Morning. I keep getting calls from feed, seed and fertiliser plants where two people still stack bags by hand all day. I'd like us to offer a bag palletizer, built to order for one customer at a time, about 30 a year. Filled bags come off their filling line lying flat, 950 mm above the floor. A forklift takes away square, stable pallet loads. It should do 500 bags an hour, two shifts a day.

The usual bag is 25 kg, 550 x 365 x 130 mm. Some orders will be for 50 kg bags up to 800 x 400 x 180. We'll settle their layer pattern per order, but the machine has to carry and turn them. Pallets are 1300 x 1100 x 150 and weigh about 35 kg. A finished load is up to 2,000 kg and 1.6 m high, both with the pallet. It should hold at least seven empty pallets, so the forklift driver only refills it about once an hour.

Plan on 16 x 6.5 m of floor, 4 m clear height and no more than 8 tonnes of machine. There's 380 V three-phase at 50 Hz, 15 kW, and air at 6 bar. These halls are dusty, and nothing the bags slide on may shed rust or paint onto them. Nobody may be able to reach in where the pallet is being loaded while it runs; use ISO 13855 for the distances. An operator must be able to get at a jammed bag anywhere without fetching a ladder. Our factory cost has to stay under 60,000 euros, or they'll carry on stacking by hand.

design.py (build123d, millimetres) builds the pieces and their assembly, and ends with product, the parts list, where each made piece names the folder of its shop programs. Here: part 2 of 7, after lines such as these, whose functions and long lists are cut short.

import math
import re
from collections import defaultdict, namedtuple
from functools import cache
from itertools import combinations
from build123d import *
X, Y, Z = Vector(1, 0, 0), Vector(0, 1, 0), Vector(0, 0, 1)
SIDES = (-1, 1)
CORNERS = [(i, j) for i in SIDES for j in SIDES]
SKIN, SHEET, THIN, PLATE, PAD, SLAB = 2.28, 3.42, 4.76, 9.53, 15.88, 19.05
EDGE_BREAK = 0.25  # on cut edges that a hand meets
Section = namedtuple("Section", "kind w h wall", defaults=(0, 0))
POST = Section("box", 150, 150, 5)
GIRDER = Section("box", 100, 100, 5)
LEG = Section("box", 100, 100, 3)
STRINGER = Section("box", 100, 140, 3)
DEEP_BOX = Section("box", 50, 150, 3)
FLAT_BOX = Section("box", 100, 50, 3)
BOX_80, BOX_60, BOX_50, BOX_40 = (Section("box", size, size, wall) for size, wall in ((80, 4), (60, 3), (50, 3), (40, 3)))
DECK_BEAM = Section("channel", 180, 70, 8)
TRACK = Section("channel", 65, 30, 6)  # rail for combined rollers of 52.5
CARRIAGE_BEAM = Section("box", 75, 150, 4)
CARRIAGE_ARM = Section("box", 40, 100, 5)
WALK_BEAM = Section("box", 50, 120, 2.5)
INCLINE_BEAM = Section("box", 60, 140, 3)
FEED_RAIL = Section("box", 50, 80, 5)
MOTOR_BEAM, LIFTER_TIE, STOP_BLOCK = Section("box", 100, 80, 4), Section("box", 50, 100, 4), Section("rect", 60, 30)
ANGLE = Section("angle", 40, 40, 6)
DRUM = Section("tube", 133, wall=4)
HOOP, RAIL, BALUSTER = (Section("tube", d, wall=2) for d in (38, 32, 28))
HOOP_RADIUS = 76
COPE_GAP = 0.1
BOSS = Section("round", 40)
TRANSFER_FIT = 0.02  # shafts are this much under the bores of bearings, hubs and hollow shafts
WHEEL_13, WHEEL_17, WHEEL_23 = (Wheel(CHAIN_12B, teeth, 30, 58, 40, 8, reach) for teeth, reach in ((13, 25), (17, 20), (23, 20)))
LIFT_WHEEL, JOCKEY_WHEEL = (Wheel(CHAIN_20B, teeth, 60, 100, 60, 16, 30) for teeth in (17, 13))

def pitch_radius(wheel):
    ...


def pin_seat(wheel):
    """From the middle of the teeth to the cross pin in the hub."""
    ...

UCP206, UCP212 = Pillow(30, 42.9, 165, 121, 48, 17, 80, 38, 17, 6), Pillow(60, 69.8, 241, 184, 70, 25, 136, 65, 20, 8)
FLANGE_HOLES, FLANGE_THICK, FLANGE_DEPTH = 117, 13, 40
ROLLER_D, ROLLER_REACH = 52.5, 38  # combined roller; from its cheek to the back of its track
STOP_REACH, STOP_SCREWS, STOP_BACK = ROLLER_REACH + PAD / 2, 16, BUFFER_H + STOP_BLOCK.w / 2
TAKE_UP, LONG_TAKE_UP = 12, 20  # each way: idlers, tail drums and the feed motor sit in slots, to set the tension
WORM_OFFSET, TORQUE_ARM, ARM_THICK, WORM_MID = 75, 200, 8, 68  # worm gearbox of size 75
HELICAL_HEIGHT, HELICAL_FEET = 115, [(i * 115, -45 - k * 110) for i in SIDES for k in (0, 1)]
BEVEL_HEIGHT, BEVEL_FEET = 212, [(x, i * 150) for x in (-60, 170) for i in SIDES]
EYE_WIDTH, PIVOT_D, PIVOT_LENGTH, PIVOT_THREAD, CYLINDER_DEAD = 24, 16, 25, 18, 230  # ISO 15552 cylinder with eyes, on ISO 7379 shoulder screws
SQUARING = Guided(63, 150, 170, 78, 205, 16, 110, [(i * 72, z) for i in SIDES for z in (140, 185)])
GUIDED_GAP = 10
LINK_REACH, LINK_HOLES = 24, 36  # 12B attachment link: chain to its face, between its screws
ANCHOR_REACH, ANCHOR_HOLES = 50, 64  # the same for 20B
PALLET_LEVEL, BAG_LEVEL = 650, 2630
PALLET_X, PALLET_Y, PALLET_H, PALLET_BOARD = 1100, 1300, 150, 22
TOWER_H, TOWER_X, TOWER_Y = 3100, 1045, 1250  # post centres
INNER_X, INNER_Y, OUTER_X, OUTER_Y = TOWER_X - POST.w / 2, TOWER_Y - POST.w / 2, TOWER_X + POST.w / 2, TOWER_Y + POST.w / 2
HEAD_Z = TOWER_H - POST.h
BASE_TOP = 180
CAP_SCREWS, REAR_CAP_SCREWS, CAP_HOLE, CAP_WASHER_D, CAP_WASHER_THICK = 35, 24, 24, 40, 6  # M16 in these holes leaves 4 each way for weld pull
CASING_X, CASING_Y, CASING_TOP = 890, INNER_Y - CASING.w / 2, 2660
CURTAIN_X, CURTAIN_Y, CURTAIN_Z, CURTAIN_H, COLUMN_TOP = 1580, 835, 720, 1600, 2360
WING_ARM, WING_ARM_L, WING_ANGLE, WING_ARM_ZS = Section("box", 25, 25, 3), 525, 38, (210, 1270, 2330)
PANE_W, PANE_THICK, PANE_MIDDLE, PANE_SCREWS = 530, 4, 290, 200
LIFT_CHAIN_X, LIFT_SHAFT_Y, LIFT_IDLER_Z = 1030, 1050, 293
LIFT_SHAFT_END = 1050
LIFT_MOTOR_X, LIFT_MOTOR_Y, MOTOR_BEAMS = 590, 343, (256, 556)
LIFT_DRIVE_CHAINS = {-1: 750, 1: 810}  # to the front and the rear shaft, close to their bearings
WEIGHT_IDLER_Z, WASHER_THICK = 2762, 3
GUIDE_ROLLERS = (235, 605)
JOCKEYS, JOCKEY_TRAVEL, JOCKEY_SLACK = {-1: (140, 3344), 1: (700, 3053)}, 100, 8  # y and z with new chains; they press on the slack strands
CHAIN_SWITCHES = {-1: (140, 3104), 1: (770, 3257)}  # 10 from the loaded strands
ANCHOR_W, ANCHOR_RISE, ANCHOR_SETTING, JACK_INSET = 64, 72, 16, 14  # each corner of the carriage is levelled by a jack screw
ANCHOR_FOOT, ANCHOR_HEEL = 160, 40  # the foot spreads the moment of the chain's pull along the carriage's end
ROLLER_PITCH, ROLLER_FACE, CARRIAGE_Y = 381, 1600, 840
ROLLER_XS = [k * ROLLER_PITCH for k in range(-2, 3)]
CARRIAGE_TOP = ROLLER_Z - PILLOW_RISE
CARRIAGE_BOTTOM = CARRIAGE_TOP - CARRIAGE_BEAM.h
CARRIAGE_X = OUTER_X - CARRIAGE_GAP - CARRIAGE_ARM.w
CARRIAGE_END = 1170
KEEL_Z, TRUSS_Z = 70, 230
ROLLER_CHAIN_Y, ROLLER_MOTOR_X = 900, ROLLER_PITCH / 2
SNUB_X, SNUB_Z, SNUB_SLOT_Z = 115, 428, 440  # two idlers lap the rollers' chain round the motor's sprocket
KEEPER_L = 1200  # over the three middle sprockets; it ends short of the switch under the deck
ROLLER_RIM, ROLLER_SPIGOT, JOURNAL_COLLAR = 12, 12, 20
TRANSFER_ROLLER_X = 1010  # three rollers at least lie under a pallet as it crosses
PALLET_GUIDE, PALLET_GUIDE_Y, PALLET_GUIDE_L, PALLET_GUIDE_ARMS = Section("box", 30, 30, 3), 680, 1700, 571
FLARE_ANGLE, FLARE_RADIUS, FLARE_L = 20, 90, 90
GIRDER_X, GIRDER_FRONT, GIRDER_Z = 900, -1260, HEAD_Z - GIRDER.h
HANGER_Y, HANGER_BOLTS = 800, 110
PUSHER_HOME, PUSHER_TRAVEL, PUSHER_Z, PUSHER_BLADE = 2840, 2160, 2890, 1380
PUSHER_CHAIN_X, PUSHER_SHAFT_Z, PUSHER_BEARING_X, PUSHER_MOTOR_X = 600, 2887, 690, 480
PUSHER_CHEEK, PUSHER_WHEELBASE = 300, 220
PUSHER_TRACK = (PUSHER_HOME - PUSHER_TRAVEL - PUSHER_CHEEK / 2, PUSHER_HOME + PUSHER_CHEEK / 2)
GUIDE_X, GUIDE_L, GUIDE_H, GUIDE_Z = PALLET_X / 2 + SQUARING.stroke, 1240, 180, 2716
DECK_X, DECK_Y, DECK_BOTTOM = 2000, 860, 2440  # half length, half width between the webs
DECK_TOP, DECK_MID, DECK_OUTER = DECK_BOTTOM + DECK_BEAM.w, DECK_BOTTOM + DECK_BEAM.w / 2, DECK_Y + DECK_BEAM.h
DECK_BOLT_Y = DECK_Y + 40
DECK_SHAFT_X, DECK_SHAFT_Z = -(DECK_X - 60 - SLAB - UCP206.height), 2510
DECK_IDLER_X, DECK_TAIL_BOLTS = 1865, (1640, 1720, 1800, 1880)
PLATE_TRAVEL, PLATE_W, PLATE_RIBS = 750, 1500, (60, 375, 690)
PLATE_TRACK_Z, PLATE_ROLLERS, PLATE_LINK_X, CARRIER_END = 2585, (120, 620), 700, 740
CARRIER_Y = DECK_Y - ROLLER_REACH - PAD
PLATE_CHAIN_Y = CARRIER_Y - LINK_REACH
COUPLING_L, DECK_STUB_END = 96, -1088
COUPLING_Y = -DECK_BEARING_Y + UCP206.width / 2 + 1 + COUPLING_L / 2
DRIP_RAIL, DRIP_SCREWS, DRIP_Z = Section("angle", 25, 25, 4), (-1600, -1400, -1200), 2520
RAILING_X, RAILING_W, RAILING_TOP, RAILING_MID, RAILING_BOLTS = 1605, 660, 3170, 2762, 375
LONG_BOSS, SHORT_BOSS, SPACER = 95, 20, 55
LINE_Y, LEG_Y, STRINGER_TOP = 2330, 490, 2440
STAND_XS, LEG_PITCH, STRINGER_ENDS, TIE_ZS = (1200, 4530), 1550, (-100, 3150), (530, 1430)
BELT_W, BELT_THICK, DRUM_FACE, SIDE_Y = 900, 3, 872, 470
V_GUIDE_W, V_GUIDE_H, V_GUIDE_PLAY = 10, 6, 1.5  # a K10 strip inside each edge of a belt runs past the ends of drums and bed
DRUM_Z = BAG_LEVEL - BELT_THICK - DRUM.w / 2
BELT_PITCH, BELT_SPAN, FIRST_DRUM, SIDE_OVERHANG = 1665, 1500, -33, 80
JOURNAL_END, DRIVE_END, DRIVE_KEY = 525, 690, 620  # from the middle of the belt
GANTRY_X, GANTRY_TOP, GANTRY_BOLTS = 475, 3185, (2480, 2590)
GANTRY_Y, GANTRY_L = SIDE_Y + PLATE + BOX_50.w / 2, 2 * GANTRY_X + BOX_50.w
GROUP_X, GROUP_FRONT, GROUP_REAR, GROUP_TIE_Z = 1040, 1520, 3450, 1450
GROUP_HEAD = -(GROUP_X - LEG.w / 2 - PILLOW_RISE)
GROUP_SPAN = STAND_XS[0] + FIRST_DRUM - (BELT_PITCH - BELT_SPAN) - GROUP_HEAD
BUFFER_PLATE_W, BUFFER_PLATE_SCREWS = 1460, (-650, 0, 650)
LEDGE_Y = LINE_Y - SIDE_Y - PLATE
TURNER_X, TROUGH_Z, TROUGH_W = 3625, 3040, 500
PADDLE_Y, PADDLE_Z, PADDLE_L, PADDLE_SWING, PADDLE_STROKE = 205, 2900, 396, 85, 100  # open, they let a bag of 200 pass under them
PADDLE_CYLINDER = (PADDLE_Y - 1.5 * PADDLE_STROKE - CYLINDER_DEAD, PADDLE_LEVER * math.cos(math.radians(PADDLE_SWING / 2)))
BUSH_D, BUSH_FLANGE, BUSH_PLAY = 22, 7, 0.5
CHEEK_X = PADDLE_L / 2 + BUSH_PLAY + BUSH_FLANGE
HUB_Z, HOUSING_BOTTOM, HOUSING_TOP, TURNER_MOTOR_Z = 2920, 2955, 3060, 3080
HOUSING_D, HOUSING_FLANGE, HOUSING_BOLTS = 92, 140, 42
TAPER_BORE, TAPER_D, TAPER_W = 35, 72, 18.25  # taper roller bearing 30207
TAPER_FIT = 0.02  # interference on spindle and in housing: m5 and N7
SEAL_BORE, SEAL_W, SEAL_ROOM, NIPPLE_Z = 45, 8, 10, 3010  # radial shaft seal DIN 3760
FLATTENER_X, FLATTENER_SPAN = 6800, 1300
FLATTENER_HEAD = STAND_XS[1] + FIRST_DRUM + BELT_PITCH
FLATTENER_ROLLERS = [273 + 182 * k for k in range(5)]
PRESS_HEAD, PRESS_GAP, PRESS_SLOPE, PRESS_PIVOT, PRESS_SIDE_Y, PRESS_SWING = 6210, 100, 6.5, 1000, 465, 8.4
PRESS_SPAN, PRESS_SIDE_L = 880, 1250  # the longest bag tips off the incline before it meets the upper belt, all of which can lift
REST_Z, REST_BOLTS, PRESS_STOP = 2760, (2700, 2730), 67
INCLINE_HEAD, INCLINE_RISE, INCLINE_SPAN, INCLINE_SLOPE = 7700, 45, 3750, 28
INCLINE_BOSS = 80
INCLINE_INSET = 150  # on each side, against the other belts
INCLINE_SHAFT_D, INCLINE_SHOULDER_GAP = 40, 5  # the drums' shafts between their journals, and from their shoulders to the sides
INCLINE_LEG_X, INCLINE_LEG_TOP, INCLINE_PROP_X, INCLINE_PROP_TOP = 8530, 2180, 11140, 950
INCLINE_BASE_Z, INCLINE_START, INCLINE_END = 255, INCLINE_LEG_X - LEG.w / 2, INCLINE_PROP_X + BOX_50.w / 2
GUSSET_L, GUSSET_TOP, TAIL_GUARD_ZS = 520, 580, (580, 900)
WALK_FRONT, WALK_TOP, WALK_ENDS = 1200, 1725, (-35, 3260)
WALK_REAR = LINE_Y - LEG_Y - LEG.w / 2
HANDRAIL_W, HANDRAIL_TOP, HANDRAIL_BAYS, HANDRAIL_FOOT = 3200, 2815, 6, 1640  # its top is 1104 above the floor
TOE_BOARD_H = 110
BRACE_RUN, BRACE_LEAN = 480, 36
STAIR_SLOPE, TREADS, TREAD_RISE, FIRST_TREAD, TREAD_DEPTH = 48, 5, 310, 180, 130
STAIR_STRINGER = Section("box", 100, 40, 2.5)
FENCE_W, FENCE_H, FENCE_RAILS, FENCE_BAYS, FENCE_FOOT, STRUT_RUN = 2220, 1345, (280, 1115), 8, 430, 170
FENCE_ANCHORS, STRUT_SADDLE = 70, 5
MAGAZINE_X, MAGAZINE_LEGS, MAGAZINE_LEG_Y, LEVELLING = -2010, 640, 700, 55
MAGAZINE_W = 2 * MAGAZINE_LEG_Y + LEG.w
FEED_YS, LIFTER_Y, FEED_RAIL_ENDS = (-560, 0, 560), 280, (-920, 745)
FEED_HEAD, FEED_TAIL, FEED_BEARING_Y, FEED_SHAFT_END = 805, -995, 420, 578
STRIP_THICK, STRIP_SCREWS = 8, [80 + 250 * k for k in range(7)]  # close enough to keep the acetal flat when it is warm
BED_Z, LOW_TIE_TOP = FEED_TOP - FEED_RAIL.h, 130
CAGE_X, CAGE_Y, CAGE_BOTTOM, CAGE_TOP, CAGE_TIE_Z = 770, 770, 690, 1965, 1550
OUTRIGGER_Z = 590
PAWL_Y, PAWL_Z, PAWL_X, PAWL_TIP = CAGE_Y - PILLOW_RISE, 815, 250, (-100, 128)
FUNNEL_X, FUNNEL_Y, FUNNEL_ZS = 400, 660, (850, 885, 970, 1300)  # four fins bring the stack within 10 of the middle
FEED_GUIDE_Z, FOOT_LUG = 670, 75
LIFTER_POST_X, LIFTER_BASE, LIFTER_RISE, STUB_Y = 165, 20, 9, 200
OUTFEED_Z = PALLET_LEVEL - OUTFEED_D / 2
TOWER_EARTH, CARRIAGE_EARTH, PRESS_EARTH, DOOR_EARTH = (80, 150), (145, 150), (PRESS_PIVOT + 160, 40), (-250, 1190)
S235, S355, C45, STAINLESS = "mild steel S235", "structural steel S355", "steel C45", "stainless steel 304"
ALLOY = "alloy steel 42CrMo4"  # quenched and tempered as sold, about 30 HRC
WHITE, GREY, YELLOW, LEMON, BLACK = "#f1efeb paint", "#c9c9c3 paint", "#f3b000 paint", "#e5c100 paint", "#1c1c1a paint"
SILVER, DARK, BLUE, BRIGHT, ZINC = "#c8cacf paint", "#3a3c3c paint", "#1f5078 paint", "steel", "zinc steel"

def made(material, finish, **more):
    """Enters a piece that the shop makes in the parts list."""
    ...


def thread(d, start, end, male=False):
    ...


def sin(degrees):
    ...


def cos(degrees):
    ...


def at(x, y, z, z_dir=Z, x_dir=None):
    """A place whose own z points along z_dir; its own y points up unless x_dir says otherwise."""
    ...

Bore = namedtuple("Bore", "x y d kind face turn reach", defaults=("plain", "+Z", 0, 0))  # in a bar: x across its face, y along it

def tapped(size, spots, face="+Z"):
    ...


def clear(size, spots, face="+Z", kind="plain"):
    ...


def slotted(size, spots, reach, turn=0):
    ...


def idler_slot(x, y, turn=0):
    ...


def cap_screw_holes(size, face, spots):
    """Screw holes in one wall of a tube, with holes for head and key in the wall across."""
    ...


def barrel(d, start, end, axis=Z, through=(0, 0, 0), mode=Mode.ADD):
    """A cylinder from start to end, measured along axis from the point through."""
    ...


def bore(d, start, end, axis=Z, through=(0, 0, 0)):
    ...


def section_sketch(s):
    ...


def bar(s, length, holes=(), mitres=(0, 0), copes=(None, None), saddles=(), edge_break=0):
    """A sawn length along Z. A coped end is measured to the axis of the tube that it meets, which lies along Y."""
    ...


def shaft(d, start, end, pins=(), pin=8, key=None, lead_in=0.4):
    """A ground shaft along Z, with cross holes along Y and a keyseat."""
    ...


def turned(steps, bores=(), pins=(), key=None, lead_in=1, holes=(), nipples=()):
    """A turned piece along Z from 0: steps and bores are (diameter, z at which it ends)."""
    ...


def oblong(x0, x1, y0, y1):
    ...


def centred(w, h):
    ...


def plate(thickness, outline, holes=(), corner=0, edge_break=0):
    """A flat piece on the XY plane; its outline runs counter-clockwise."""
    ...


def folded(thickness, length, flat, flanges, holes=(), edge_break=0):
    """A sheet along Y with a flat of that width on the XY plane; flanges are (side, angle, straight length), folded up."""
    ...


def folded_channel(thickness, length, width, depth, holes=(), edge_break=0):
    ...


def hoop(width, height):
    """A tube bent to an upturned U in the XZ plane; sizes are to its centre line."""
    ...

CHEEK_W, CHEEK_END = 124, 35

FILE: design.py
@made("PET", "clear")
def make_wing_pane():  # closes the way round the exit's light curtain
    holes = clear(6, [(side * PANE_SCREWS, z - BASE_TOP) for side in SIDES for z in WING_ARM_ZS])
    return plate(PANE_THICK, oblong(-PANE_W / 2, PANE_W / 2, 0, COLUMN_TOP - BASE_TOP), holes, 5)


# ---------------------------------------------------------------- carriage

@made(S235, WHITE)
def make_carriage_side():
    return bar(CARRIAGE_BEAM, 2 * CARRIAGE_X)


LIFT_STRANDS = [side * LIFT_SHAFT_Y + pitch_radius(LIFT_WHEEL) for side in SIDES]


@made(S355, WHITE)
def make_carriage_end():
    return bar(CARRIAGE_ARM, 2 * CARRIAGE_END, edge_break=EDGE_BREAK)


ANCHOR_TOP = ANCHOR_RISE + ANCHOR_HOLES / 2 + 18  # where the jack screw bears on the chain's link
JACK_LUG_Z = ANCHOR_TOP + ANCHOR_SETTING + 2


@made(S355, WHITE)
def make_anchor_plate():  # its foot runs toward the front and is welded all round, throat 5
    slots = slotted(12, [(0, ANCHOR_RISE + side * ANCHOR_HOLES / 2) for side in SIDES], ANCHOR_SETTING, 90)
    rear, top = ANCHOR_W / 2, JACK_LUG_Z + PAD
    return plate(PAD, [(rear - ANCHOR_FOOT, 0), (rear, 0), (rear, top), (-ANCHOR_W, top), (rear - ANCHOR_FOOT, ANCHOR_HEEL)], slots)


@made(S355, WHITE)
def make_jack_lug():
    return plate(PAD, oblong(1 - JACK_INSET, JACK_INSET, -25, 25), tapped(12, [(0, 0)]))


@made(S235, WHITE)
def make_transfer_bracket():
    x, y = CARRIAGE_X - TRANSFER_ROLLER_X, OUTFEED_Z - CARRIAGE_TOP
    return plate(PLATE, [(0, -88), (30, -88), (x + 25, y - 40), (x + 25, y + 25), (20, y + 25), (0, y - 20)], clear(12, [(x, y)]))


@made(S235, WHITE)
def make_snub_stub():
    return bar(BOX_80, ROLLER_CHAIN_Y + WHEEL_13.reach - ARM_ROOT)


@made(S235, WHITE)
def make_snub_plate():
    return plate(PLATE, centred(2 * SNUB_X + 60, 100), slotted(16, [(side * SNUB_X, 0) for side in SIDES], LONG_TAKE_UP, 90), 8, edge_break=EDGE_BREAK)


@made(S235, WHITE)
def make_bearing_strip():
    return plate(PAD, centred(4 * ROLLER_PITCH + 180, 52), tapped(12, [(x + side * UCP206.holes / 2, 0) for x in ROLLER_XS for side in SIDES]), 3, edge_break=EDGE_BREAK)


@made(S235, WHITE)
def make_truss_post():
    return bar(BOX_60, CARRIAGE_BOTTOM - KEEL_Z, edge_break=EDGE_BREAK)


@made(S235, WHITE)
def make_truss_tie():
    return bar(BOX_50, 4 * ROLLER_PITCH + BOX_60.w)


@made(S235, DARK)
def make_keel_beam():
    return bar(BOX_60, 2 * CARRIAGE_Y - BOX_60.w)


ARM_ROOT = CARRIAGE_Y + CARRIAGE_BEAM.w / 2


@made(S235, WHITE)
def make_guide_arm():
    return bar(CARRIAGE_ARM, TOWER_Y + BOX_80.w / 2 - ARM_ROOT, clear(16, [(0, CASING_Y - ARM_ROOT)], "+Y", "through"))


@made(S235, WHITE)
def make_weight_arm():
    return bar(CARRIAGE_ARM, CASING_Y + 40 - ARM_ROOT, clear(16, [(0, CASING_Y - ARM_ROOT)], "+Y", "through"))


GUIDE_CHEEK_X, GUIDE_BEAM_Z = INNER_X - ROLLER_REACH - PAD, CARRIAGE_BOTTOM - BOX_80.h / 2
CHEEK_BOLTS = [(i * 35, j * 62) for i, j in CORNERS]


@made(S235, WHITE)
def make_guide_beam():
    return bar(BOX_80, 2 * (GUIDE_CHEEK_X - PLATE))


@made(S235, WHITE)
def make_guide_beam_flange():
    return plate(PLATE, centred(110, 160), clear(12, CHEEK_BOLTS), 8)


@made(S235, WHITE)
def make_guide_cheek():  # unbolted, it slides up past its flange and leaves the track with both rollers
    low, high = (z - GUIDE_BEAM_Z for z in GUIDE_ROLLERS)
    return plate(PAD, oblong(-CHEEK_W / 2, CHEEK_W / 2, low - CHEEK_END, high + CHEEK_END), tapped(16, [(0, low), (0, high)]) + tapped(12, CHEEK_BOLTS), 10)


@made(S235, "#8d8070 paint")
def make_lift_roller_tube():
    return bar(DRUM, ROLLER_FACE - 2 * ROLLER_RIM)


ROLLER_END_Y = ROLLER_FACE / 2 - ROLLER_RIM - ROLLER_SPIGOT


@made(S235, DARK)
def make_roller_end():  # its rim seats square on the tube's end
    length = ROLLER_SPIGOT + ROLLER_RIM
    return turned([(DRUM.w - 2 * DRUM.wall - 0.3, ROLLER_SPIGOT), (DRUM.w, length)], [(40.05, length)])


def journal(end, pins=()):
    """A lift roller's journal, whose collar seats on the inner face of the roller's end; sizes count from the middle of the roller."""
    root = ROLLER_END_Y - JOURNAL_COLLAR
    return turned([(50, JOURNAL_COLLAR), (40, CARRIAGE_Y - UCP206.ring / 2 - root), (30 - TRANSFER_FIT, end - root)], pins=[y - root for y in pins])


@made(S355, BRIGHT)
def make_roller_journal():
    return journal(CARRIAGE_Y + 25)


@made(S355, BRIGHT)
def make_sprocket_journal():
    return journal(ROLLER_CHAIN_Y + 10, [ROLLER_CHAIN_Y - pin_seat(WHEEL_17)])


@made(S235, DARK)
def make_helical_base():
    outline = [(-140, 10), (140, 10), (140, 105), (200, 105), (200, 190), (-200, 190), (-200, 105), (-140, 105)]
    return plate(PAD, outline, tapped(12, [(x, -z) for x, z in HELICAL_FEET]) + tapped(6, [CARRIAGE_EARTH]), 5, edge_break=EDGE_BREAK)


def flared_guide():
    """A rail from the origin along X; its far end, where pallets come in, is bent away toward +Y."""
    with BuildPart() as piece:
        with BuildLine() as path:
            run = Line((0, 0), (PALLET_GUIDE_L, 0))
            bend = JernArc(run @ 1, run % 1, FLARE_RADIUS, FLARE_ANGLE)
            PolarLine(bend @ 1, FLARE_L, FLARE_ANGLE)
        sweep(Plane.YZ * section_sketch(PALLET_GUIDE), path.line)
    piece.part.stock = dict(section=PALLET_GUIDE, straights=(PALLET_GUIDE_L, FLARE_L), angle=FLARE_ANGLE, radius=FLARE_RADIUS)
    return piece.part


@made(S235, YELLOW)
def make_pallet_guide():
    return flared_guide()


def pallet_guide_arm(heel):
    return plate(PLATE, oblong(-heel, CARRIAGE_Y - PALLET_GUIDE_Y - PALLET_GUIDE.w / 2, -20, 20), clear(12, [(0, 0)]))


@made(S235, DARK)
def make_pallet_guide_arm():
    return pallet_guide_arm(25)


@made(S235, DARK)
def make_keeper_arm():
    return pallet_guide_arm(ROLLER_CHAIN_Y + BOX_40.w / 2 - CARRIAGE_Y)


@made(S235, DARK)
def make_chain_keeper():  # 2 above the rollers' chain, which can't ride over the teeth
    return bar(BOX_40, KEEPER_L)


# ---------------------------------------------------------------- top frame, lift drive and pusher

def post_screw_holes(spots):
    """Wide holes in a beam's underside, and above them holes that let the washers in."""
    return [Bore(x, y, *hole) for hole in ((CAP_HOLE, "plain", "-Y"), (CAP_WASHER_D + 2, "access", "+Y")) for x, y in spots]


@made(S235, WHITE)
def make_top_beam():
    half = OUTER_X - THIN
    return bar(POST, 2 * half, post_screw_holes([(i * CAP_SCREWS, half + side * TOWER_X + j * CAP_SCREWS) for side in SIDES for i, j in CORNERS]), edge_break=EDGE_BREAK)


@made(S235, WHITE)
def make_top_beam_end():
    return plate(THIN, centred(POST.w, POST.h), corner=10)


@made(S235, WHITE)
def make_top_side_beam():
    return bar(DEEP_BOX, 2 * INNER_Y)


PUSHER_STOPS = {side: end + side * STOP_BACK for side, end in zip(SIDES, PUSHER_TRACK)}


@made(S235, WHITE)
def make_girder():
    screws = [(0, PUSHER_STOPS[i] + j * STOP_SCREWS - GIRDER_FRONT) for i, j in CORNERS]
    return bar(GIRDER, GROUP_REAR - GIRDER.w / 2 - GIRDER_FRONT, cap_screw_holes(12, "+X", screws))


@made(S235, WHITE)
def make_rear_beam():
    half = GROUP_X + LEG.w / 2
    return bar(GIRDER, 2 * half, post_screw_holes([(0, half + i * GROUP_X + j * REAR_CAP_SCREWS) for i, j in CORNERS]), edge_break=EDGE_BREAK)


@made(S235, WHITE)
def make_motor_beam():
    return bar(MOTOR_BEAM, 2 * GIRDER_X + GIRDER.w)


@made(S235, WHITE)
def make_lift_motor_base():
    return plate(SLAB, oblong(-190, 190, -120, 240), tapped(16, [(z, x) for x, z in BEVEL_FEET]), 8, edge_break=EDGE_BREAK)


JOCKEY_ROOTS = {side: y + side * MOTOR_BEAM.w / 2 for side, y in zip(SIDES, MOTOR_BEAMS)}


def jockey_bracket(side):
    """From the lower edge of its motor beam: a slot for a drive chain's jockey, and a seat for the switch that watches the chain."""
    (x, y), switch = ((u - JOCKEY_ROOTS[side], v - HEAD_Z) for u, v in (JOCKEYS[side], CHAIN_SWITCHES[side]))
    y += side * (JOCKEY_TRAVEL / 2 - JOCKEY_SLACK)
    left, right = sorted((0, switch[0] + side * 30))
    top = max(y + JOCKEY_TRAVEL / 2, switch[1]) + 25
    return plate(PAD, oblong(left, right, 8, top), slotted(16, [(x, y)], JOCKEY_TRAVEL / 2, 90) + tapped(6, [switch]), edge_break=EDGE_BREAK)


@made(S235, WHITE)
def make_front_jockey_bracket():
    return jockey_bracket(-1)


@made(S235, WHITE)
def make_rear_jockey_bracket():
    return jockey_bracket(1)


@made(S235, WHITE)
def make_lift_bearing_pad():
    return plate(SLAB, centred(72, 236), tapped(16, [(0, side * UCP212.holes / 2) for side in SIDES]), 3)


def lift_shaft(side):
    pins = [i * (LIFT_CHAIN_X - pin_seat(LIFT_WHEEL)) for i in SIDES] + [LIFT_DRIVE_CHAINS[side] + pin_seat(LIFT_WHEEL)]
    return shaft(LIFT_WHEEL.bore, -LIFT_SHAFT_END, LIFT_SHAFT_END, pins, LIFT_WHEEL.pin)


@made(ALLOY, BRIGHT)
def make_front_lift_shaft():
    return lift_shaft(-1)


@made(C45, BRIGHT)
def make_rear_lift_shaft():
    return lift_shaft(1)


WEIGHT_IDLER_X = CASING_X - pitch_radius(WHEEL_23)


@made(S235, WHITE)
def make_weight_idler_bracket():
    far, rise = GIRDER_X + 40 - WEIGHT_IDLER_X, GIRDER_Z - WEIGHT_IDLER_Z
    return plate(PAD, [(-35, -35), (35, -35), (far, rise - 30), (far, rise), (far - 80, rise), (-35, 25)], clear(16, [(0, 0)]))


BEARER_TOP = DECK_TOP + PAD + FLAT_BOX.h


@made(S235, WHITE)
def make_deck_hanger():
    return bar(BOX_80, GIRDER_Z - BEARER_TOP)


@made(S235, WHITE)
def make_deck_bearer():
    return bar(FLAT_BOX, 2 * DECK_OUTER - 10)


@made(S235, WHITE)
def make_bearer_foot():
    return plate(PAD, centred(2 * HANGER_BOLTS + 44, 60), clear(12, [(side * HANGER_BOLTS, 0) for side in SIDES]), 4, edge_break=EDGE_BREAK)


SQUARING_BACK = GUIDE_X + SHEET + PAD + SQUARING.plate + GUIDED_GAP + SQUARING.body


@made(S235, WHITE)
def make_squaring_base():
    return plate(PAD, oblong(20, SQUARING.body, -95, 95), tapped(10, [(z, x) for x, z in SQUARING.bolts]), 4)


@made(STAINLESS, "stainless steel")
def make_squaring_guide():
    return folded_channel(SHEET, GUIDE_L, GUIDE_H, 35, edge_break=EDGE_BREAK)


@made(STAINLESS, "stainless steel")
def make_guide_pad():
    return plate(PAD, centred(2 * SQUARING.ears + 50, 70), tapped(12, [(side * SQUARING.ears, 0) for side in SIDES]), 4)


@made(S355, WHITE)
def make_pusher_track():
    return bar(TRACK, PUSHER_TRACK[1] - PUSHER_TRACK[0] - 10)


@made(S235, WHITE)
def make_pusher_bearing_arm():
    return bar(Section("box", 40, 80, 4), TORQUE_ARM)


PUSHER_CHEEK_X = GIRDER_X - GIRDER.w / 2 - ROLLER_REACH - PAD
BLADE = Section("channel", 160, 60, 6)
BLADE_TOP = BAG_LEVEL + 10 + BLADE.w


@made(S235, YELLOW)
def make_pusher_beam():
    return bar(BOX_60, 2 * PUSHER_CHEEK_X)


@made(S235, YELLOW)
def make_pusher_cheek():
    return plate(PAD, centred(PUSHER_CHEEK, 70), tapped(16, [(side * PUSHER_WHEELBASE / 2, 0) for side in SIDES]), 4, edge_break=EDGE_BREAK)


PUSHER_STRAND = PUSHER_SHAFT_Z - pitch_radius(WHEEL_17)


@made(S235, YELLOW)
def make_pusher_arm():
    return plate(PAD, oblong(-32, 32, 0, PUSHER_Z - BOX_60.h / 2 - BLADE_TOP), clear(8, [(side * LINK_HOLES / 2, PUSHER_STRAND - BLADE_TOP) for side in SIDES]))


@made(STAINLESS, "stainless steel")
def make_push_bar():
    return bar(BLADE, PUSHER_BLADE)


@made(C45, BRIGHT)
def make_pusher_shaft():
    end = PUSHER_BEARING_X + 30
    return shaft(30, -end, end, [side * (PUSHER_CHAIN_X + pin_seat(WHEEL_17)) for side in SIDES], key=WORM_MID - PUSHER_MOTOR_X)


# ---------------------------------------------------------------- layer deck

PLATE_STOP_X, PLATE_STOP_Z = CARRIER_END + PLATE_TRAVEL + STOP_BACK, PLATE_TRACK_Z + 7
STUB_BEARING = at(DECK_SHAFT_X, -DECK_Y - DECK_BEAM.wall, DECK_SHAFT_Z, -Y) * Rot(0, 0, 30)  # next to the gearbox
STUB_BEARING_BOLTS = [STUB_BEARING * Pos(side * FLANGE_HOLES / 2, 0, FLANGE_THICK) for side in SIDES]


def deck_beam(side):
    """The front (-1) or rear (1) channel, from the left end of the deck; its own x is down in the rear one."""
    def web(x, z):
        return side * (DECK_MID - z), DECK_X + x

    def flange(xs):
        return [(DECK_BOLT_Y - DECK_Y, DECK_X + x) for x in xs]

    top = "-X" if side > 0 else "+X"
    holes = clear(12, flange(i * GIRDER_X + j * HANGER_BOLTS for i, j in CORNERS), top)
    holes += tapped(8, flange(i * RAILING_X + j * RAILING_BOLTS for i, j in CORNERS), top)
    holes += clear(12, [web(i * PLATE_STOP_X + j * STOP_SCREWS, PLATE_STOP_Z) for i, j in CORNERS], "-Y")
    holes += clear(12, [web(x, DECK_SHAFT_Z) for x in DECK_TAIL_BOLTS], "-Y")
    if side > 0:
        holes += tapped(5, flange(BUFFER_PLATE_SCREWS), top)
    else:
        holes += [Bore(*web(DECK_SHAFT_X, DECK_SHAFT_Z), 40, "plain", "-Y"), *clear(6, [web(x, DRIP_Z) for x in DRIP_SCREWS], "-Y")]
        holes += tapped(10, [web(bolt.position.X, bolt.position.Z) for bolt in STUB_BEARING_BOLTS], "-Y")
    return bar(DECK_BEAM, 2 * DECK_X, holes, edge_break=EDGE_BREAK)


@made(S235, WHITE)
def make_front_deck_beam():
    return deck_beam(-1)


@made(S235, WHITE)
def make_rear_deck_beam():
    return deck_beam(1)


@made(S235, WHITE)
def make_deck_end():
    return bar(DEEP_BOX, 2 * DECK_Y)


@made(S235, WHITE)
def make_deck_tail():
    return bar(DEEP_BOX, 2 * (DECK_Y - PAD))


@made(S235, WHITE)
def make_deck_tail_cheek():
    return plate(PAD, oblong(DECK_TAIL_BOLTS[0] - 30 - DECK_X, 0, -70, 100), tapped(12, [(x - DECK_X, 0) for x in DECK_TAIL_BOLTS]), 4, edge_break=EDGE_BREAK)


@made(S355, WHITE)
def make_plate_track():
    return bar(TRACK, 2 * (CARRIER_END + PLATE_TRAVEL) - 10)


DRIP_START, DRIP_DROP = DRIP_SCREWS[0] - 50, 15


@made(S235, WHITE)
def make_drip_rail():  # behind the web's three screws; keeps the track's grease off the empty pallets
    return bar(DRIP_RAIL, 2 * (DRIP_SCREWS[1] - DRIP_START), tapped(6, [(DRIP_DROP, x - DRIP_START) for x in DRIP_SCREWS], "-X"))


@made(STAINLESS, "stainless steel")
def make_sliding_plate():
    return plate(SHEET, oblong(0.2, PLATE_TRAVEL, -PLATE_W / 2, PLATE_W / 2), corner=3, edge_break=EDGE_BREAK)


@made(STAINLESS, "stainless steel")
def make_plate_rib():
    return bar(BOX_40, 2 * CARRIER_Y)


@made(STAINLESS, "stainless steel")
def make_plate_carrier():
    top, rollers, strand = DECK_TOP - 2 - DECK_SHAFT_Z, PLATE_TRACK_Z - DECK_SHAFT_Z, pitch_radius(WHEEL_17)
    outline = [(30, 42), (640, 42), (660, -68), (CARRIER_END, -68), (CARRIER_END, top), (30, top)]
    links = [(PLATE_LINK_X + i * LINK_HOLES / 2, j * strand) for i, j in CORNERS]
    return plate(PAD, outline, tapped(16, [(x, rollers) for x in PLATE_ROLLERS]) + clear(8, links), 4)


DECK_PIN_Y = PLATE_CHAIN_Y - pin_seat(WHEEL_17)


@made(C45, BRIGHT)
def make_deck_shaft():
    return shaft(30, COUPLING_Y + 1, PLATE_CHAIN_Y + 10, [COUPLING_Y + COUPLING_L / 4, DECK_PIN_Y])


@made(C45, BRIGHT)
def make_deck_stub_shaft():
    return shaft(30, DECK_STUB_END, COUPLING_Y - 1, [COUPLING_Y - COUPLING_L / 4, -DECK_PIN_Y], key=-(DECK_Y + DECK_BEAM.wall + LONG_BOSS + WORM_MID))


@made(C45, BRIGHT)
def make_sleeve_coupling():
    return turned([(WHEEL_17.hub, COUPLING_L)], [(30, COUPLING_L)], pins=[COUPLING_L / 4, 3 * COUPLING_L / 4])


@made(S235, WHITE)
def make_front_stop_bracket():
    reach = DECK_OUTER - 10 - PALLET_Y / 2 - SHEET
    return plate(PLATE, [(0, 0), (55, 0), (80, 25), (reach, 25), (reach, 160), (reach - 40, 160), (0, 50)], edge_break=EDGE_BREAK)


RAILING_FOOT = DECK_TOP + PLATE


@made(S235, WHITE)
def make_railing_base():
    return plate(PLATE, centred(2 * RAILING_BOLTS + 36, 56), clear(8, [(side * RAILING_BOLTS, 0) for side in SIDES]), 4, edge_break=EDGE_BREAK)


@made(S235, YELLOW)
def make_railing_hoop():
    return hoop(RAILING_W, RAILING_TOP - RAILING_FOOT)


@made(S235, YELLOW)
def make_railing_rail():
    return bar(RAIL, RAILING_W, copes=(HOOP, HOOP))


@made(S235, YELLOW)
def make_railing_bar():
    return bar(BALUSTER, RAILING_TOP - RAILING_MID, copes=(RAIL, HOOP))


@made(S235, YELLOW)
def make_end_rail():
    return bar(RAIL, 2 * DECK_BOLT_Y, copes=(HOOP, HOOP))


END_RAIL_BOTTOM, END_RAIL_TOP = RAILING_MID + RAIL.w, RAILING_TOP - HOOP_RADIUS - RAIL.w / 2


@made(S235, YELLOW)
def make_end_rail_bar():
    return bar(BALUSTER, END_RAIL_TOP - END_RAIL_BOTTOM, copes=(RAIL, RAIL))


# ---------------------------------------------------------------- grouping frame, stands and belts

STRINGER_BOTTOM = STRINGER_TOP - STRINGER.h


@made(S235, GREY)
def make_stand_leg():
    return bar(LEG, STRINGER_BOTTOM - PLATE)


@made(S235, WHITE)
def make_rear_post():
    return bar(LEG, GIRDER_Z - SLAB - PLATE)


@made(S235, WHITE)
def make_rear_post_cap():
    return plate(SLAB, centred(LEG.w, LEG.h), tapped(16, [(side * REAR_CAP_SCREWS, 0) for side in SIDES]), 6)


@made(S235, WHITE)
def make_group_beam():
    return bar(STRINGER, GROUP_REAR - GROUP_FRONT, edge_break=EDGE_BREAK)


@made(S235, GREY)
def make_group_tie():
    return bar(BOX_50, GROUP_REAR - GROUP_FRONT - LEG.w)


@made(S235, WHITE)
def make_plate_ledge():
    return bar(ANGLE, BUFFER_PLATE_W, tapped(5, [(24, BUFFER_PLATE_W / 2 + x) for x in BUFFER_PLATE_SCREWS], "-Y"))


BUFFER_PLATE_SPOTS = [(x, y) for x in BUFFER_PLATE_SCREWS for y in (DECK_BOLT_Y, LEDGE_Y - 24)]


@made(STAINLESS, "stainless steel")
def make_buffer_plate():
    outline = oblong(-BUFFER_PLATE_W / 2, BUFFER_PLATE_W / 2, PLATE_W / 2 + 5 - LEDGE_Y, -2)
    return plate(THIN, outline, clear(5, [(x, y - LEDGE_Y) for x, y in BUFFER_PLATE_SPOTS], kind="sunk"), 3, edge_break=EDGE_BREAK)


@made(STAINLESS, "stainless steel")
def make_buffer_plate_rib():
    return bar(BOX_40, LEDGE_Y - ANGLE.w - DECK_OUTER - 20)


@made(S235, WHITE)
def make_stringer():
    return bar(STRINGER, STRINGER_ENDS[1] - STRINGER_ENDS[0], edge_break=EDGE_BREAK)


@made(S235, GREY)
def make_stand_tie():
    return bar(BOX_60, 2 * LEG_Y - LEG.w)


def belt_side(drums, start=-SIDE_OVERHANG, beyond=SIDE_OVERHANG, low=STRINGER_TOP - DRUM_Z, high=DRUM.w / 2 - 2, holes=()):
    """A conveyor's side from its head drum along X, with a slot open to the top for each drum."""
    end = drums[-1] + beyond
    halves = [(drums[-1], 17 + LONG_TAKE_UP)] + [(x, 23) for x in drums[-2::-1]]
    slots = [point for x, half in halves for point in ((x + half, high), (x + half, -24), (x - half, -24), (x - half, high))]
    screws = tapped(10, [(x + side * FLANGE_HOLES / 2, 0) for x in drums for side in SIDES])
    return plate(PLATE, [(start, low), (end, low), (end, high), *slots, (start, high)], screws + list(holes), 5, EDGE_BREAK)


def gantry_holes(middle):
    return tapped(10, [(middle + side * GANTRY_X, z - DRUM_Z) for side in SIDES for z in GANTRY_BOLTS])


@made(S235, WHITE)
def make_belt_side():
    return belt_side([0, BELT_SPAN])


@made(S235, WHITE)
def make_turner_belt_side():
    return belt_side([0, BELT_SPAN], holes=gantry_holes(TURNER_X - STAND_XS[0] - FIRST_DRUM - BELT_PITCH))


@made(STAINLESS, "stainless steel")
def make_group_belt_side():
    return belt_side([0, GROUP_SPAN], start=-GROUP_X - 40 - GROUP_HEAD)

@made(S235, WHITE)
def make_flattener_side():
    return belt_side([0, *FLATTENER_ROLLERS, FLATTENER_SPAN], holes=gantry_holes(FLATTENER_X - FLATTENER_HEAD))


@made(S235, WHITE)
def make_press_side():
    return belt_side([0, PRESS_SPAN], beyond=PRESS_SIDE_L - PRESS_SPAN, low=-50, high=75, holes=tapped(12, [(PRESS_PIVOT, 0)]) + tapped(6, [PRESS_EARTH]))


INCLINE_LOW = -65


@made(S235, GREY)
def make_incline_side():
    return belt_side([0, INCLINE_SPAN], beyond=140, low=INCLINE_LOW)


BED_GAP = 90  # from a drum's axis to the slider bed


def slider_bed(span, inset=0):
    return plate(SKIN, oblong(BED_GAP, span - BED_GAP, inset - DRUM_FACE / 2, DRUM_FACE / 2 - inset), corner=10)


@made(S235, GREY)
def make_belt_bed():
    return slider_bed(BELT_SPAN)


@made(S235, GREY)
def make_group_belt_bed():
    return slider_bed(GROUP_SPAN)


@made(S235, GREY)
def make_press_bed():
    return slider_bed(PRESS_SPAN)


@made(S235, GREY)
def make_incline_bed():
    return slider_bed(INCLINE_SPAN, INCLINE_INSET)


@made(S235, WHITE)
def make_bed_tie():
    return bar(BOX_40, 2 * SIDE_Y)


@made(S235, WHITE)
def make_press_tie():
    return bar(BOX_40, 2 * PRESS_SIDE_Y)


BED_STRIP = Section("rect", 16, V_GUIDE_H)  # between tie and bed, so that the belt's guide strips pass over the tie


@made(S235, GREY)
def make_bed_strip():
    return bar(BED_STRIP, DRUM_FACE)


@made(S235, DARK)
def make_drum_tube():
    return bar(DRUM, DRUM_FACE)


@made(S235, DARK)
def make_drum_disc():
    hole = Bore(0, 0, UCP206.bore + 0.2)
    with BuildPart() as piece:
        barrel(DRUM.w - 2 * DRUM.wall - 0.4, 0, PLATE)
        bore(hole.d, 0, PLATE)
    piece.part.stock = dict(thickness=PLATE, holes=[hole])
    return piece.part


def drum_shaft(driven=False):
    """One ground bar through both discs, so that the seats of bearings and gearbox are in line."""
    return shaft(UCP206.bore, -JOURNAL_END, DRIVE_END if driven else JOURNAL_END, key=DRIVE_KEY if driven else None)


@made(S355, BRIGHT)
def make_drum_shaft():
    return drum_shaft()


@made(S355, BRIGHT)
def make_drive_shaft():
    return drum_shaft(driven=True)


BAG_GUIDE_H, BAG_GUIDE_STAYS = 110, [200 + 275 * k for k in range(5)]


@made(STAINLESS, "stainless steel")
def make_bag_guide():
    return plate(SHEET, oblong(BED_GAP, BELT_SPAN - BED_GAP, 0, BAG_GUIDE_H), edge_break=EDGE_BREAK)


@made(S235, DARK)
def make_bag_guide_stay():
    return plate(PLATE, oblong(-20, 20, -40, BAG_GUIDE_H))


@made(STAINLESS, "stainless steel")
def make_bag_guide_rail():
    return bar(BOX_40, BELT_SPAN - 2 * BED_GAP)


# ---------------------------------------------------------------- walkway and stair

WALK_L, WALK_W = WALK_ENDS[1] - WALK_ENDS[0], WALK_REAR - WALK_FRONT
WALK_MID = WALK_TOP - WALK_BEAM.h / 2


@made(S235, WHITE)
def make_walkway_beam():
    return bar(WALK_BEAM, WALK_L, edge_break=EDGE_BREAK)


@made(S235, GREY)
def make_walkway_joist():
    return bar(BOX_60, WALK_W - 2 * WALK_BEAM.w)


@made(S235, GREY)
def make_walkway_brace():
    return bar(BOX_50, BRACE_RUN / sin(BRACE_LEAN), mitres=(BRACE_LEAN - 90, BRACE_LEAN))


@made(S355, GREY)
def make_walkway_floor():
    return plate(THIN, centred(WALK_L - 10, WALK_W - 30), corner=5, edge_break=EDGE_BREAK)


@made(S235, YELLOW)
def make_toe_board():
    return plate(THIN, oblong(0, WALK_L, 0, TOE_BOARD_H), edge_break=EDGE_BREAK)


STAIR_BOLTS = [(side * 160, 0) for side in SIDES]


@made(S235, WHITE)
def make_walkway_end():
    return plate(PAD, centred(WALK_W, WALK_BEAM.h), tapped(12, STAIR_BOLTS), 5, edge_break=EDGE_BREAK)


@made(S235, GREY)
def make_stair_head():
    return plate(PLATE, oblong(-WALK_W / 2, WALK_W / 2, -100, 62), clear(12, STAIR_BOLTS), 5, edge_break=EDGE_BREAK)


STAIR_TOP, STAIR_W = WALK_MID - 20, 460


@made(S235, GREY)
def make_stair_stringer():
    return bar(STAIR_STRINGER, (STAIR_TOP - PLATE) / sin(STAIR_SLOPE), mitres=(STAIR_SLOPE - 90, STAIR_SLOPE))


@made(S235, GREY)
def make_stair_foot():
    return plate(PLATE, oblong(-80, 130, -30, 30), clear(12, [(105, 0)]), 5, edge_break=EDGE_BREAK)


@made(S235, GREY)
def make_stair_tread():
    return folded_channel(SHEET, STAIR_W, TREAD_DEPTH, 35, edge_break=EDGE_BREAK)


@made(S235, YELLOW)
def make_handrail():
    return hoop(HANDRAIL_W, HANDRAIL_TOP - HANDRAIL_FOOT)


@made(S235, YELLOW)
def make_handrail_post():
    return bar(RAIL, HANDRAIL_TOP - HANDRAIL_FOOT, copes=(None, HOOP))


HANDRAIL_OFF = 30  # from the walkway's face to the handrail's centre line


def handrail_socket(tube):
    return bar(Section("round", 75), HANDRAIL_OFF - tube.w / 2)


@made(S235, YELLOW)
def make_handrail_boss():
    return handrail_socket(HOOP)


@made(S235, YELLOW)
def make_handrail_post_boss():
    return handrail_socket(RAIL)


# ---------------------------------------------------------------- gantries, turner and flattener

GANTRY_UNDER = GANTRY_TOP - BOX_50.h


def gantry_post(holes=()):
    return bar(BOX_50, GANTRY_UNDER - STRINGER_TOP, cap_screw_holes(10, "-Y", [(0, z - STRINGER_TOP) for z in GANTRY_BOLTS]) + list(holes))


@made(S235, WHITE)
def make_gantry_post():
    return gantry_post()


REST_SPOTS = [(0, z - STRINGER_TOP) for z in REST_BOLTS]


@made(S235, WHITE)
def make_front_rest_post():
    return gantry_post(cap_screw_holes(10, "-X", REST_SPOTS))


@made(S235, WHITE)
def make_rear_rest_post():
    return gantry_post(cap_screw_holes(10, "+X", REST_SPOTS))


@made(S235, WHITE)
def make_gantry_rail():
    return bar(BOX_50, GANTRY_L)


@made(S235, WHITE)
def make_gantry_tie():
    return bar(BOX_50, 2 * GANTRY_Y - BOX_50.w)


HOUSING_SPOTS = [(i * HOUSING_BOLTS, j * HOUSING_BOLTS) for i, j in CORNERS]


@made(S235, WHITE)
def make_turner_trough():
    return folded_channel(THIN, 2 * GANTRY_Y + 30, TROUGH_W, GANTRY_UNDER - TROUGH_Z, [Bore(0, 0, HOUSING_D + 0.5), *clear(10, HOUSING_SPOTS)], EDGE_BREAK)


@made(S235, WHITE)
def make_turner_boss():
    return bar(BOSS, TURNER_MOTOR_Z - TROUGH_Z - THIN, tapped(12, [(0, 0)]))


@made(C45, "blackened steel")
def make_spindle_housing():  # seats for two bearings 30207 and their seals
    height, seat = HOUSING_TOP - HOUSING_BOTTOM, TAPER_W + SEAL_ROOM
    return turned([(HOUSING_D, TROUGH_Z + THIN - HOUSING_BOTTOM), (HOUSING_FLANGE, height)],
                  [(TAPER_D - TAPER_FIT, seat), (64, height - seat), (TAPER_D - TAPER_FIT, height)], holes=tapped(10, HOUSING_SPOTS), nipples=[NIPPLE_Z - HOUSING_BOTTOM])


@made(C45, BRIGHT)
def make_seal_sleeve():  # between nut and upper cone; the upper seal runs on it
    return turned([(SEAL_BORE, SEAL_ROOM)], [(TAPER_BORE + 0.05, SEAL_ROOM)], lead_in=0.5)


SPINDLE_FOOT = HUB_Z + PAD
SPINDLE_THREAD = (HOUSING_TOP - SPINDLE_FOOT, HOUSING_TOP + 14 - SPINDLE_FOOT)


@made(S355, BRIGHT)
def make_turner_spindle():  # the lower cone is tight; the upper one slides, for a self-locking shaft nut M35 x 1.5 to set it
    shoulder, sliding = HOUSING_BOTTOM + SEAL_ROOM - SPINDLE_FOOT, TAPER_BORE - TRANSFER_FIT
    steps = [(SEAL_BORE, shoulder), (TAPER_BORE + TAPER_FIT, shoulder + 20), (sliding, SPINDLE_THREAD[0] - 4), (32.6, SPINDLE_THREAD[0]), (sliding, SPINDLE_THREAD[1]),
             (30 - TRANSFER_FIT, TURNER_MOTOR_Z + WORM_MID + 57 - SPINDLE_FOOT)]
    return turned(steps, key=TURNER_MOTOR_Z + WORM_MID - SPINDLE_FOOT)


@made(S235, YELLOW)
def make_turner_hub():
    return plate(PAD, centred(160, 80), corner=10)


@made(S235, YELLOW)
def make_turner_beam():
    return bar(FLAT_BOX, 2 * CHEEK_X)


@made(S235, YELLOW)
def make_turner_cheek():
    end, top, (y, z) = PADDLE_Y + 26, HUB_Z - PADDLE_Z, PADDLE_CYLINDER
    outline = [(-end, -35), (end, -35), (end, top), (y + 28, top), (y + 22, z + 22), (y - 22, z + 22), (-end, top)]
    return plate(PAD, outline, [Bore(side * PADDLE_Y, 0, BUSH_D, "reamed") for side in SIDES] + tapped(12, [(y, z)]), 8)


@made("phosphor bronze", "bronze")
def make_pivot_bush():  # pressed in, 0.04 tight, which closes its bore by 0.03
    return turned([(30, BUSH_FLANGE), (BUSH_D + 0.04, BUSH_FLANGE + PAD)], [(PIVOT_D + 0.06, BUSH_FLANGE + PAD)], lead_in=0.5)


@made(STAINLESS, "stainless steel")
def make_paddle_bar():
    return bar(Section("rect", 30, 30), PADDLE_L, tapped(12, [(0, 0)]) + tapped(12, [(0, 0)], "-Z"))


@made(STAINLESS, "stainless steel")
def make_paddle():
    return folded(THIN, PADDLE_L - 20, 130, [(1, 10, 125)], edge_break=EDGE_BREAK)


@made(STAINLESS, "stainless steel")
def make_paddle_lever():
    y, z = PADDLE_STROKE / 2, PADDLE_CYLINDER[1]
    return plate(PAD, [(-14, 15), (15, 15), (15, -8), (y + 24, z - 8), (y + 16, z + 20), (y - 14, z + 20)], tapped(12, [(y, z)]))


PRESS_Z = BAG_LEVEL + PRESS_GAP + BELT_THICK + DRUM.w / 2
PIVOT_X, PIVOT_Z = PRESS_HEAD + PRESS_PIVOT * cos(PRESS_SLOPE), PRESS_Z + PRESS_PIVOT * sin(PRESS_SLOPE)
REST_X = PRESS_HEAD + TORQUE_ARM * cos(PRESS_SLOPE)
POST_FACE = GANTRY_X - BOX_50.w / 2


@made(S235, WHITE)
def make_pivot_lug():
    return plate(PAD, oblong(-30, FLATTENER_X + POST_FACE - PIVOT_X, -35, 35), [Bore(0, 0, BUSH_D, "reamed")])


@made(S235, WHITE)
def make_press_stop():
    return bar(BOSS, PRESS_STOP, tapped(12, [(0, 0)]))


REST_REACH = REST_X - FLATTENER_X + POST_FACE


@made(S235, WHITE, threads=[thread(16, (REST_REACH, 0, 25), (REST_REACH, 12, 25))])
def make_rest_bracket():
    holes = tapped(16, [(REST_REACH, 25)], "-Y") + tapped(10, [(REST_Z - z, 25) for z in REST_BOLTS], "-X")
    return bar(Section("angle", 90, 90, 12), 50, holes)


# ---------------------------------------------------------------- incline

@made(S235, GREY)
def make_incline_leg():
    return bar(LEG, INCLINE_LEG_TOP - PLATE, edge_break=EDGE_BREAK)


@made(S235, GREY)
def make_incline_base():
    return bar(INCLINE_BEAM, INCLINE_END - INCLINE_START, edge_break=EDGE_BREAK)


INCLINE_SIDE_Y = SIDE_Y - INCLINE_INSET
INCLINE_BASE_Y = INCLINE_SIDE_Y + PLATE - INCLINE_BEAM.w / 2
INCLINE_BASE_BOTTOM = INCLINE_BASE_Z - INCLINE_BEAM.h / 2


@made(S235, GREY)
def make_incline_tie():
    return bar(BOX_60, 2 * INCLINE_BASE_Y - INCLINE_BEAM.w)


@made(S235, GREY)
def make_incline_prop():
    return bar(BOX_50, INCLINE_PROP_TOP - INCLINE_BASE_BOTTOM, edge_break=EDGE_BREAK)


@made(S235, GREY)
def make_incline_bed_tie():
    return bar(BOX_40, 2 * INCLINE_SIDE_Y)


@made(S235, GREY)
def make_incline_torque_plate():
    return plate(PLATE, [(-25, -TORQUE_ARM - 25), (25, -TORQUE_ARM - 25), (70, INCLINE_LOW), (-70, INCLINE_LOW)])


@made(S235, GREY)
def make_incline_boss():
    return bar(BOSS, INCLINE_BOSS, tapped(12, [(0, 0)]))


INCLINE_TUBE_END, INCLINE_JOURNAL_END = DRUM_FACE / 2 - INCLINE_INSET - ROLLER_RIM, JOURNAL_END - INCLINE_INSET


@made(S235, DARK)
def make_incline_drum_tube():
    return bar(DRUM, 2 * INCLINE_TUBE_END)


def incline_shaft(end, key=None):
    """Bright bar, full size where the drum's ends are welded on and turned down to a journal at each end; end and key as on a level belt."""
    journal_d, shoulder = UCP206.bore - TRANSFER_FIT, INCLINE_SIDE_Y - INCLINE_SHOULDER_GAP
    shift = INCLINE_JOURNAL_END - INCLINE_INSET
    return turned([(journal_d, INCLINE_JOURNAL_END - shoulder), (INCLINE_SHAFT_D, INCLINE_JOURNAL_END + shoulder), (journal_d, end + shift)],
                  key=key + shift if key else None)


@made(S355, BRIGHT)
def make_incline_drum_shaft():
    return incline_shaft(JOURNAL_END)


@made(S355, BRIGHT)
def make_incline_drive_shaft():
    return incline_shaft(DRIVE_END, DRIVE_KEY)


@made(S235, GREY)
def make_incline_bed_strip():
    return bar(BED_STRIP, DRUM_FACE - 2 * INCLINE_INSET)


@made(S235, GREY)
def make_incline_gusset():
    top = GUSSET_TOP - INCLINE_BASE_BOTTOM
    return plate(SHEET, [(-GUSSET_L, 0), (0, 0), (0, top), (-100, top), (-GUSSET_L, INCLINE_BEAM.h)], edge_break=EDGE_BREAK)


@made(S235, BLACK)
def make_tail_guard():
    half = INCLINE_SIDE_Y + PLATE + BOX_50.h / 2
    return plate(SKIN, oblong(-half, half, 0, TAIL_GUARD_ZS[1] - TAIL_GUARD_ZS[0]), corner=5, edge_break=EDGE_BREAK)


@made(STAINLESS, "stainless steel")
def make_incline_guide():
    return plate(SHEET, [(40, 0), (INCLINE_SPAN - 40, 0), (INCLINE_SPAN - 40, 100), (40, 100)], corner=2, edge_break=EDGE_BREAK)


# ---------------------------------------------------------------- fences

@made(S235, YELLOW)
def make_fence_hoop():
    return hoop(FENCE_W, FENCE_H - BOX_40.h)


@made(S235, YELLOW)
def make_fence_rail():
    return bar(RAIL, FENCE_W, copes=(HOOP, HOOP))


@made(S235, YELLOW)
def make_fence_bar():
    return bar(BALUSTER, FENCE_RAILS[1] - FENCE_RAILS[0], copes=(RAIL, RAIL))


@made(S235, YELLOW)
def make_fence_top_bar():
    return bar(BALUSTER, FENCE_H - FENCE_RAILS[1], copes=(RAIL, HOOP))


@made(S235, YELLOW)
def make_fence_foot():
    return bar(BOX_40, FENCE_FOOT, clear(10, [(0, FENCE_FOOT / 2 + side * FENCE_ANCHORS) for side in SIDES], "+Y", "through"))


@made(S235, YELLOW)
def make_fence_strut():
    length, upright, across = STRUT_RUN / sin(30), Vector(cos(60), 0, sin(60)), Vector(-sin(60), 0, cos(60))
    mouth = Z * length + across * (HOOP.w / 2 - STRUT_SADDLE - COPE_GAP) + upright * 50
    return bar(Section("box", 25, 25, 2), length, mitres=(-30, 60), saddles=[(Bore(0, 0, HOOP.w), mouth, upright, 100)])


# ---------------------------------------------------------------- pallet magazine

FEED_RAIL_L = FEED_RAIL_ENDS[1] - FEED_RAIL_ENDS[0]
RAIL_SIDE = FEED_YS[-1] + FEED_RAIL.w / 2


@made(S235, WHITE)
def make_magazine_leg():
    return bar(LEG, BED_Z - FLAT_BOX.h - LEVELLING - PAD)


@made(S235, WHITE)
def make_leg_sole():
    return plate(PAD, centred(LEG.w, LEG.h), tapped(16, [(0, 0)]), 6)


@made(S235, WHITE)
def make_magazine_beam():
    return bar(FLAT_BOX, MAGAZINE_W)


@made(S235, GREY)
def make_lifter_tie():
    return bar(LIFTER_TIE, 2 * MAGAZINE_LEG_Y)


@made(S235, WHITE)
def make_magazine_stub():  # the lifter's table rises between the two
    return bar(FLAT_BOX, MAGAZINE_W / 2 - STUB_Y)


@made(S235, DARK)
def make_feed_motor_tie():
    return bar(FLAT_BOX, MAGAZINE_LEG_Y - LEG.w)


@made(S235, BLACK)
def make_feed_motor_base():
    return plate(PAD, oblong(-160, 160, 10, 190), slotted(12, [(x, -z) for x, z in HELICAL_FEET], LONG_TAKE_UP), 5, edge_break=EDGE_BREAK)


@made(S235, WHITE)
def make_feed_rail():
    return bar(FEED_RAIL, FEED_RAIL_L, tapped(5, [(0, z) for z in STRIP_SCREWS], "+Y"))


@made("acetal (POM)", "black plastic")
def make_wear_strip():
    return bar(Section("rect", 40, STRIP_THICK), FEED_RAIL_L, clear(5, [(0, z) for z in STRIP_SCREWS], "+Y", "sunk"))


@made(S235, WHITE)
def make_feed_idler_cheek():
    return plate(PLATE, oblong(-40, FEED_RAIL_ENDS[0] - FEED_TAIL + 90, -45, 28), idler_slot(0, 0), 8, edge_break=EDGE_BREAK)


@made(S235, WHITE)
def make_outrigger_pad():
    return plate(PLATE, oblong(-110, 35, -32, 32), corner=4)


@made(S235, WHITE)
def make_feed_bearing_arm():
    return bar(BOX_50, FEED_HEAD + 85 - MAGAZINE_LEGS - FLAT_BOX.w / 2)


OUTRIGGER_ROOT, OUTRIGGER_TOP = RAIL_SIDE + PLATE, OUTRIGGER_Z + BOX_50.h / 2


@made(S235, BLACK)
def make_outrigger():  # the four at the ends carry the feed guides
    return bar(BOX_50, CAGE_Y + FLAT_BOX.h - OUTRIGGER_ROOT, cap_screw_holes(12, "+Y", [(0, PALLET_GUIDE_Y - OUTRIGGER_ROOT)]), edge_break=EDGE_BREAK)


@made(S235, BLACK, folder="pallet_guide")
def make_feed_guide():  # inboard of the finger shaft's bearings
    return flared_guide()


@made(S235, BLACK)
def make_feed_guide_stub():
    return bar(Section("round", 30), FEED_GUIDE_Z - PALLET_GUIDE.h / 2 - OUTRIGGER_TOP, tapped(12, [(0, 0)]))


@made(S235, BLACK)
def make_post_stub():
    return bar(BOX_50, CAGE_BOTTOM - THIN - OUTRIGGER_Z - BOX_50.h / 2)


@made(S235, YELLOW)
def make_cage_post_cap():
    return plate(THIN, centred(FLAT_BOX.w, FLAT_BOX.h), [Bore(0, 0, 6)], 6)


@made(S235, YELLOW)
def make_cage_post():
    return bar(FLAT_BOX, CAGE_TOP - CAGE_BOTTOM)


CAGE_TIE, CAGE_TIE_Y = Section("box", 30, 60, 3), CAGE_Y + FLAT_BOX.h / 2


@made(S235, YELLOW)
def make_cage_tie():
    return bar(CAGE_TIE, CAGE_X - FLAT_BOX.w)


@made(S235, WHITE)
def make_funnel_fin():  # from the middle of the low cage tie, over the finger shaft
    edge, half, top = FUNNEL_Y - CAGE_TIE_Y, CAGE_TIE.w / 2, CAGE_TIE.h / 2
    under, lead_in, throat, mouth = (z - PAWL_Z for z in FUNNEL_ZS)
    return plate(PLATE, [(-50, -top), (-half, -top), (-half, top), (half, top), (half, mouth), (-20, mouth), (edge, throat), (edge, lead_in), (edge + 15, under), (-50, under)], edge_break=EDGE_BREAK)


PAWL_TUBE, PAWL_TUBE_END = Section("tube", 48, wall=4), CAGE_X - 35


@made(S235, YELLOW)
def make_pawl_tube():
    return bar(PAWL_TUBE, 2 * PAWL_TUBE_END)


@made(S355, BRIGHT)
def make_pawl_journal():
    root = PAWL_TUBE_END - 40
    return turned([(39.7, CAGE_X - UCP206.ring / 2 - root), (30 - TRANSFER_FIT, CAGE_X + 24 - root)])
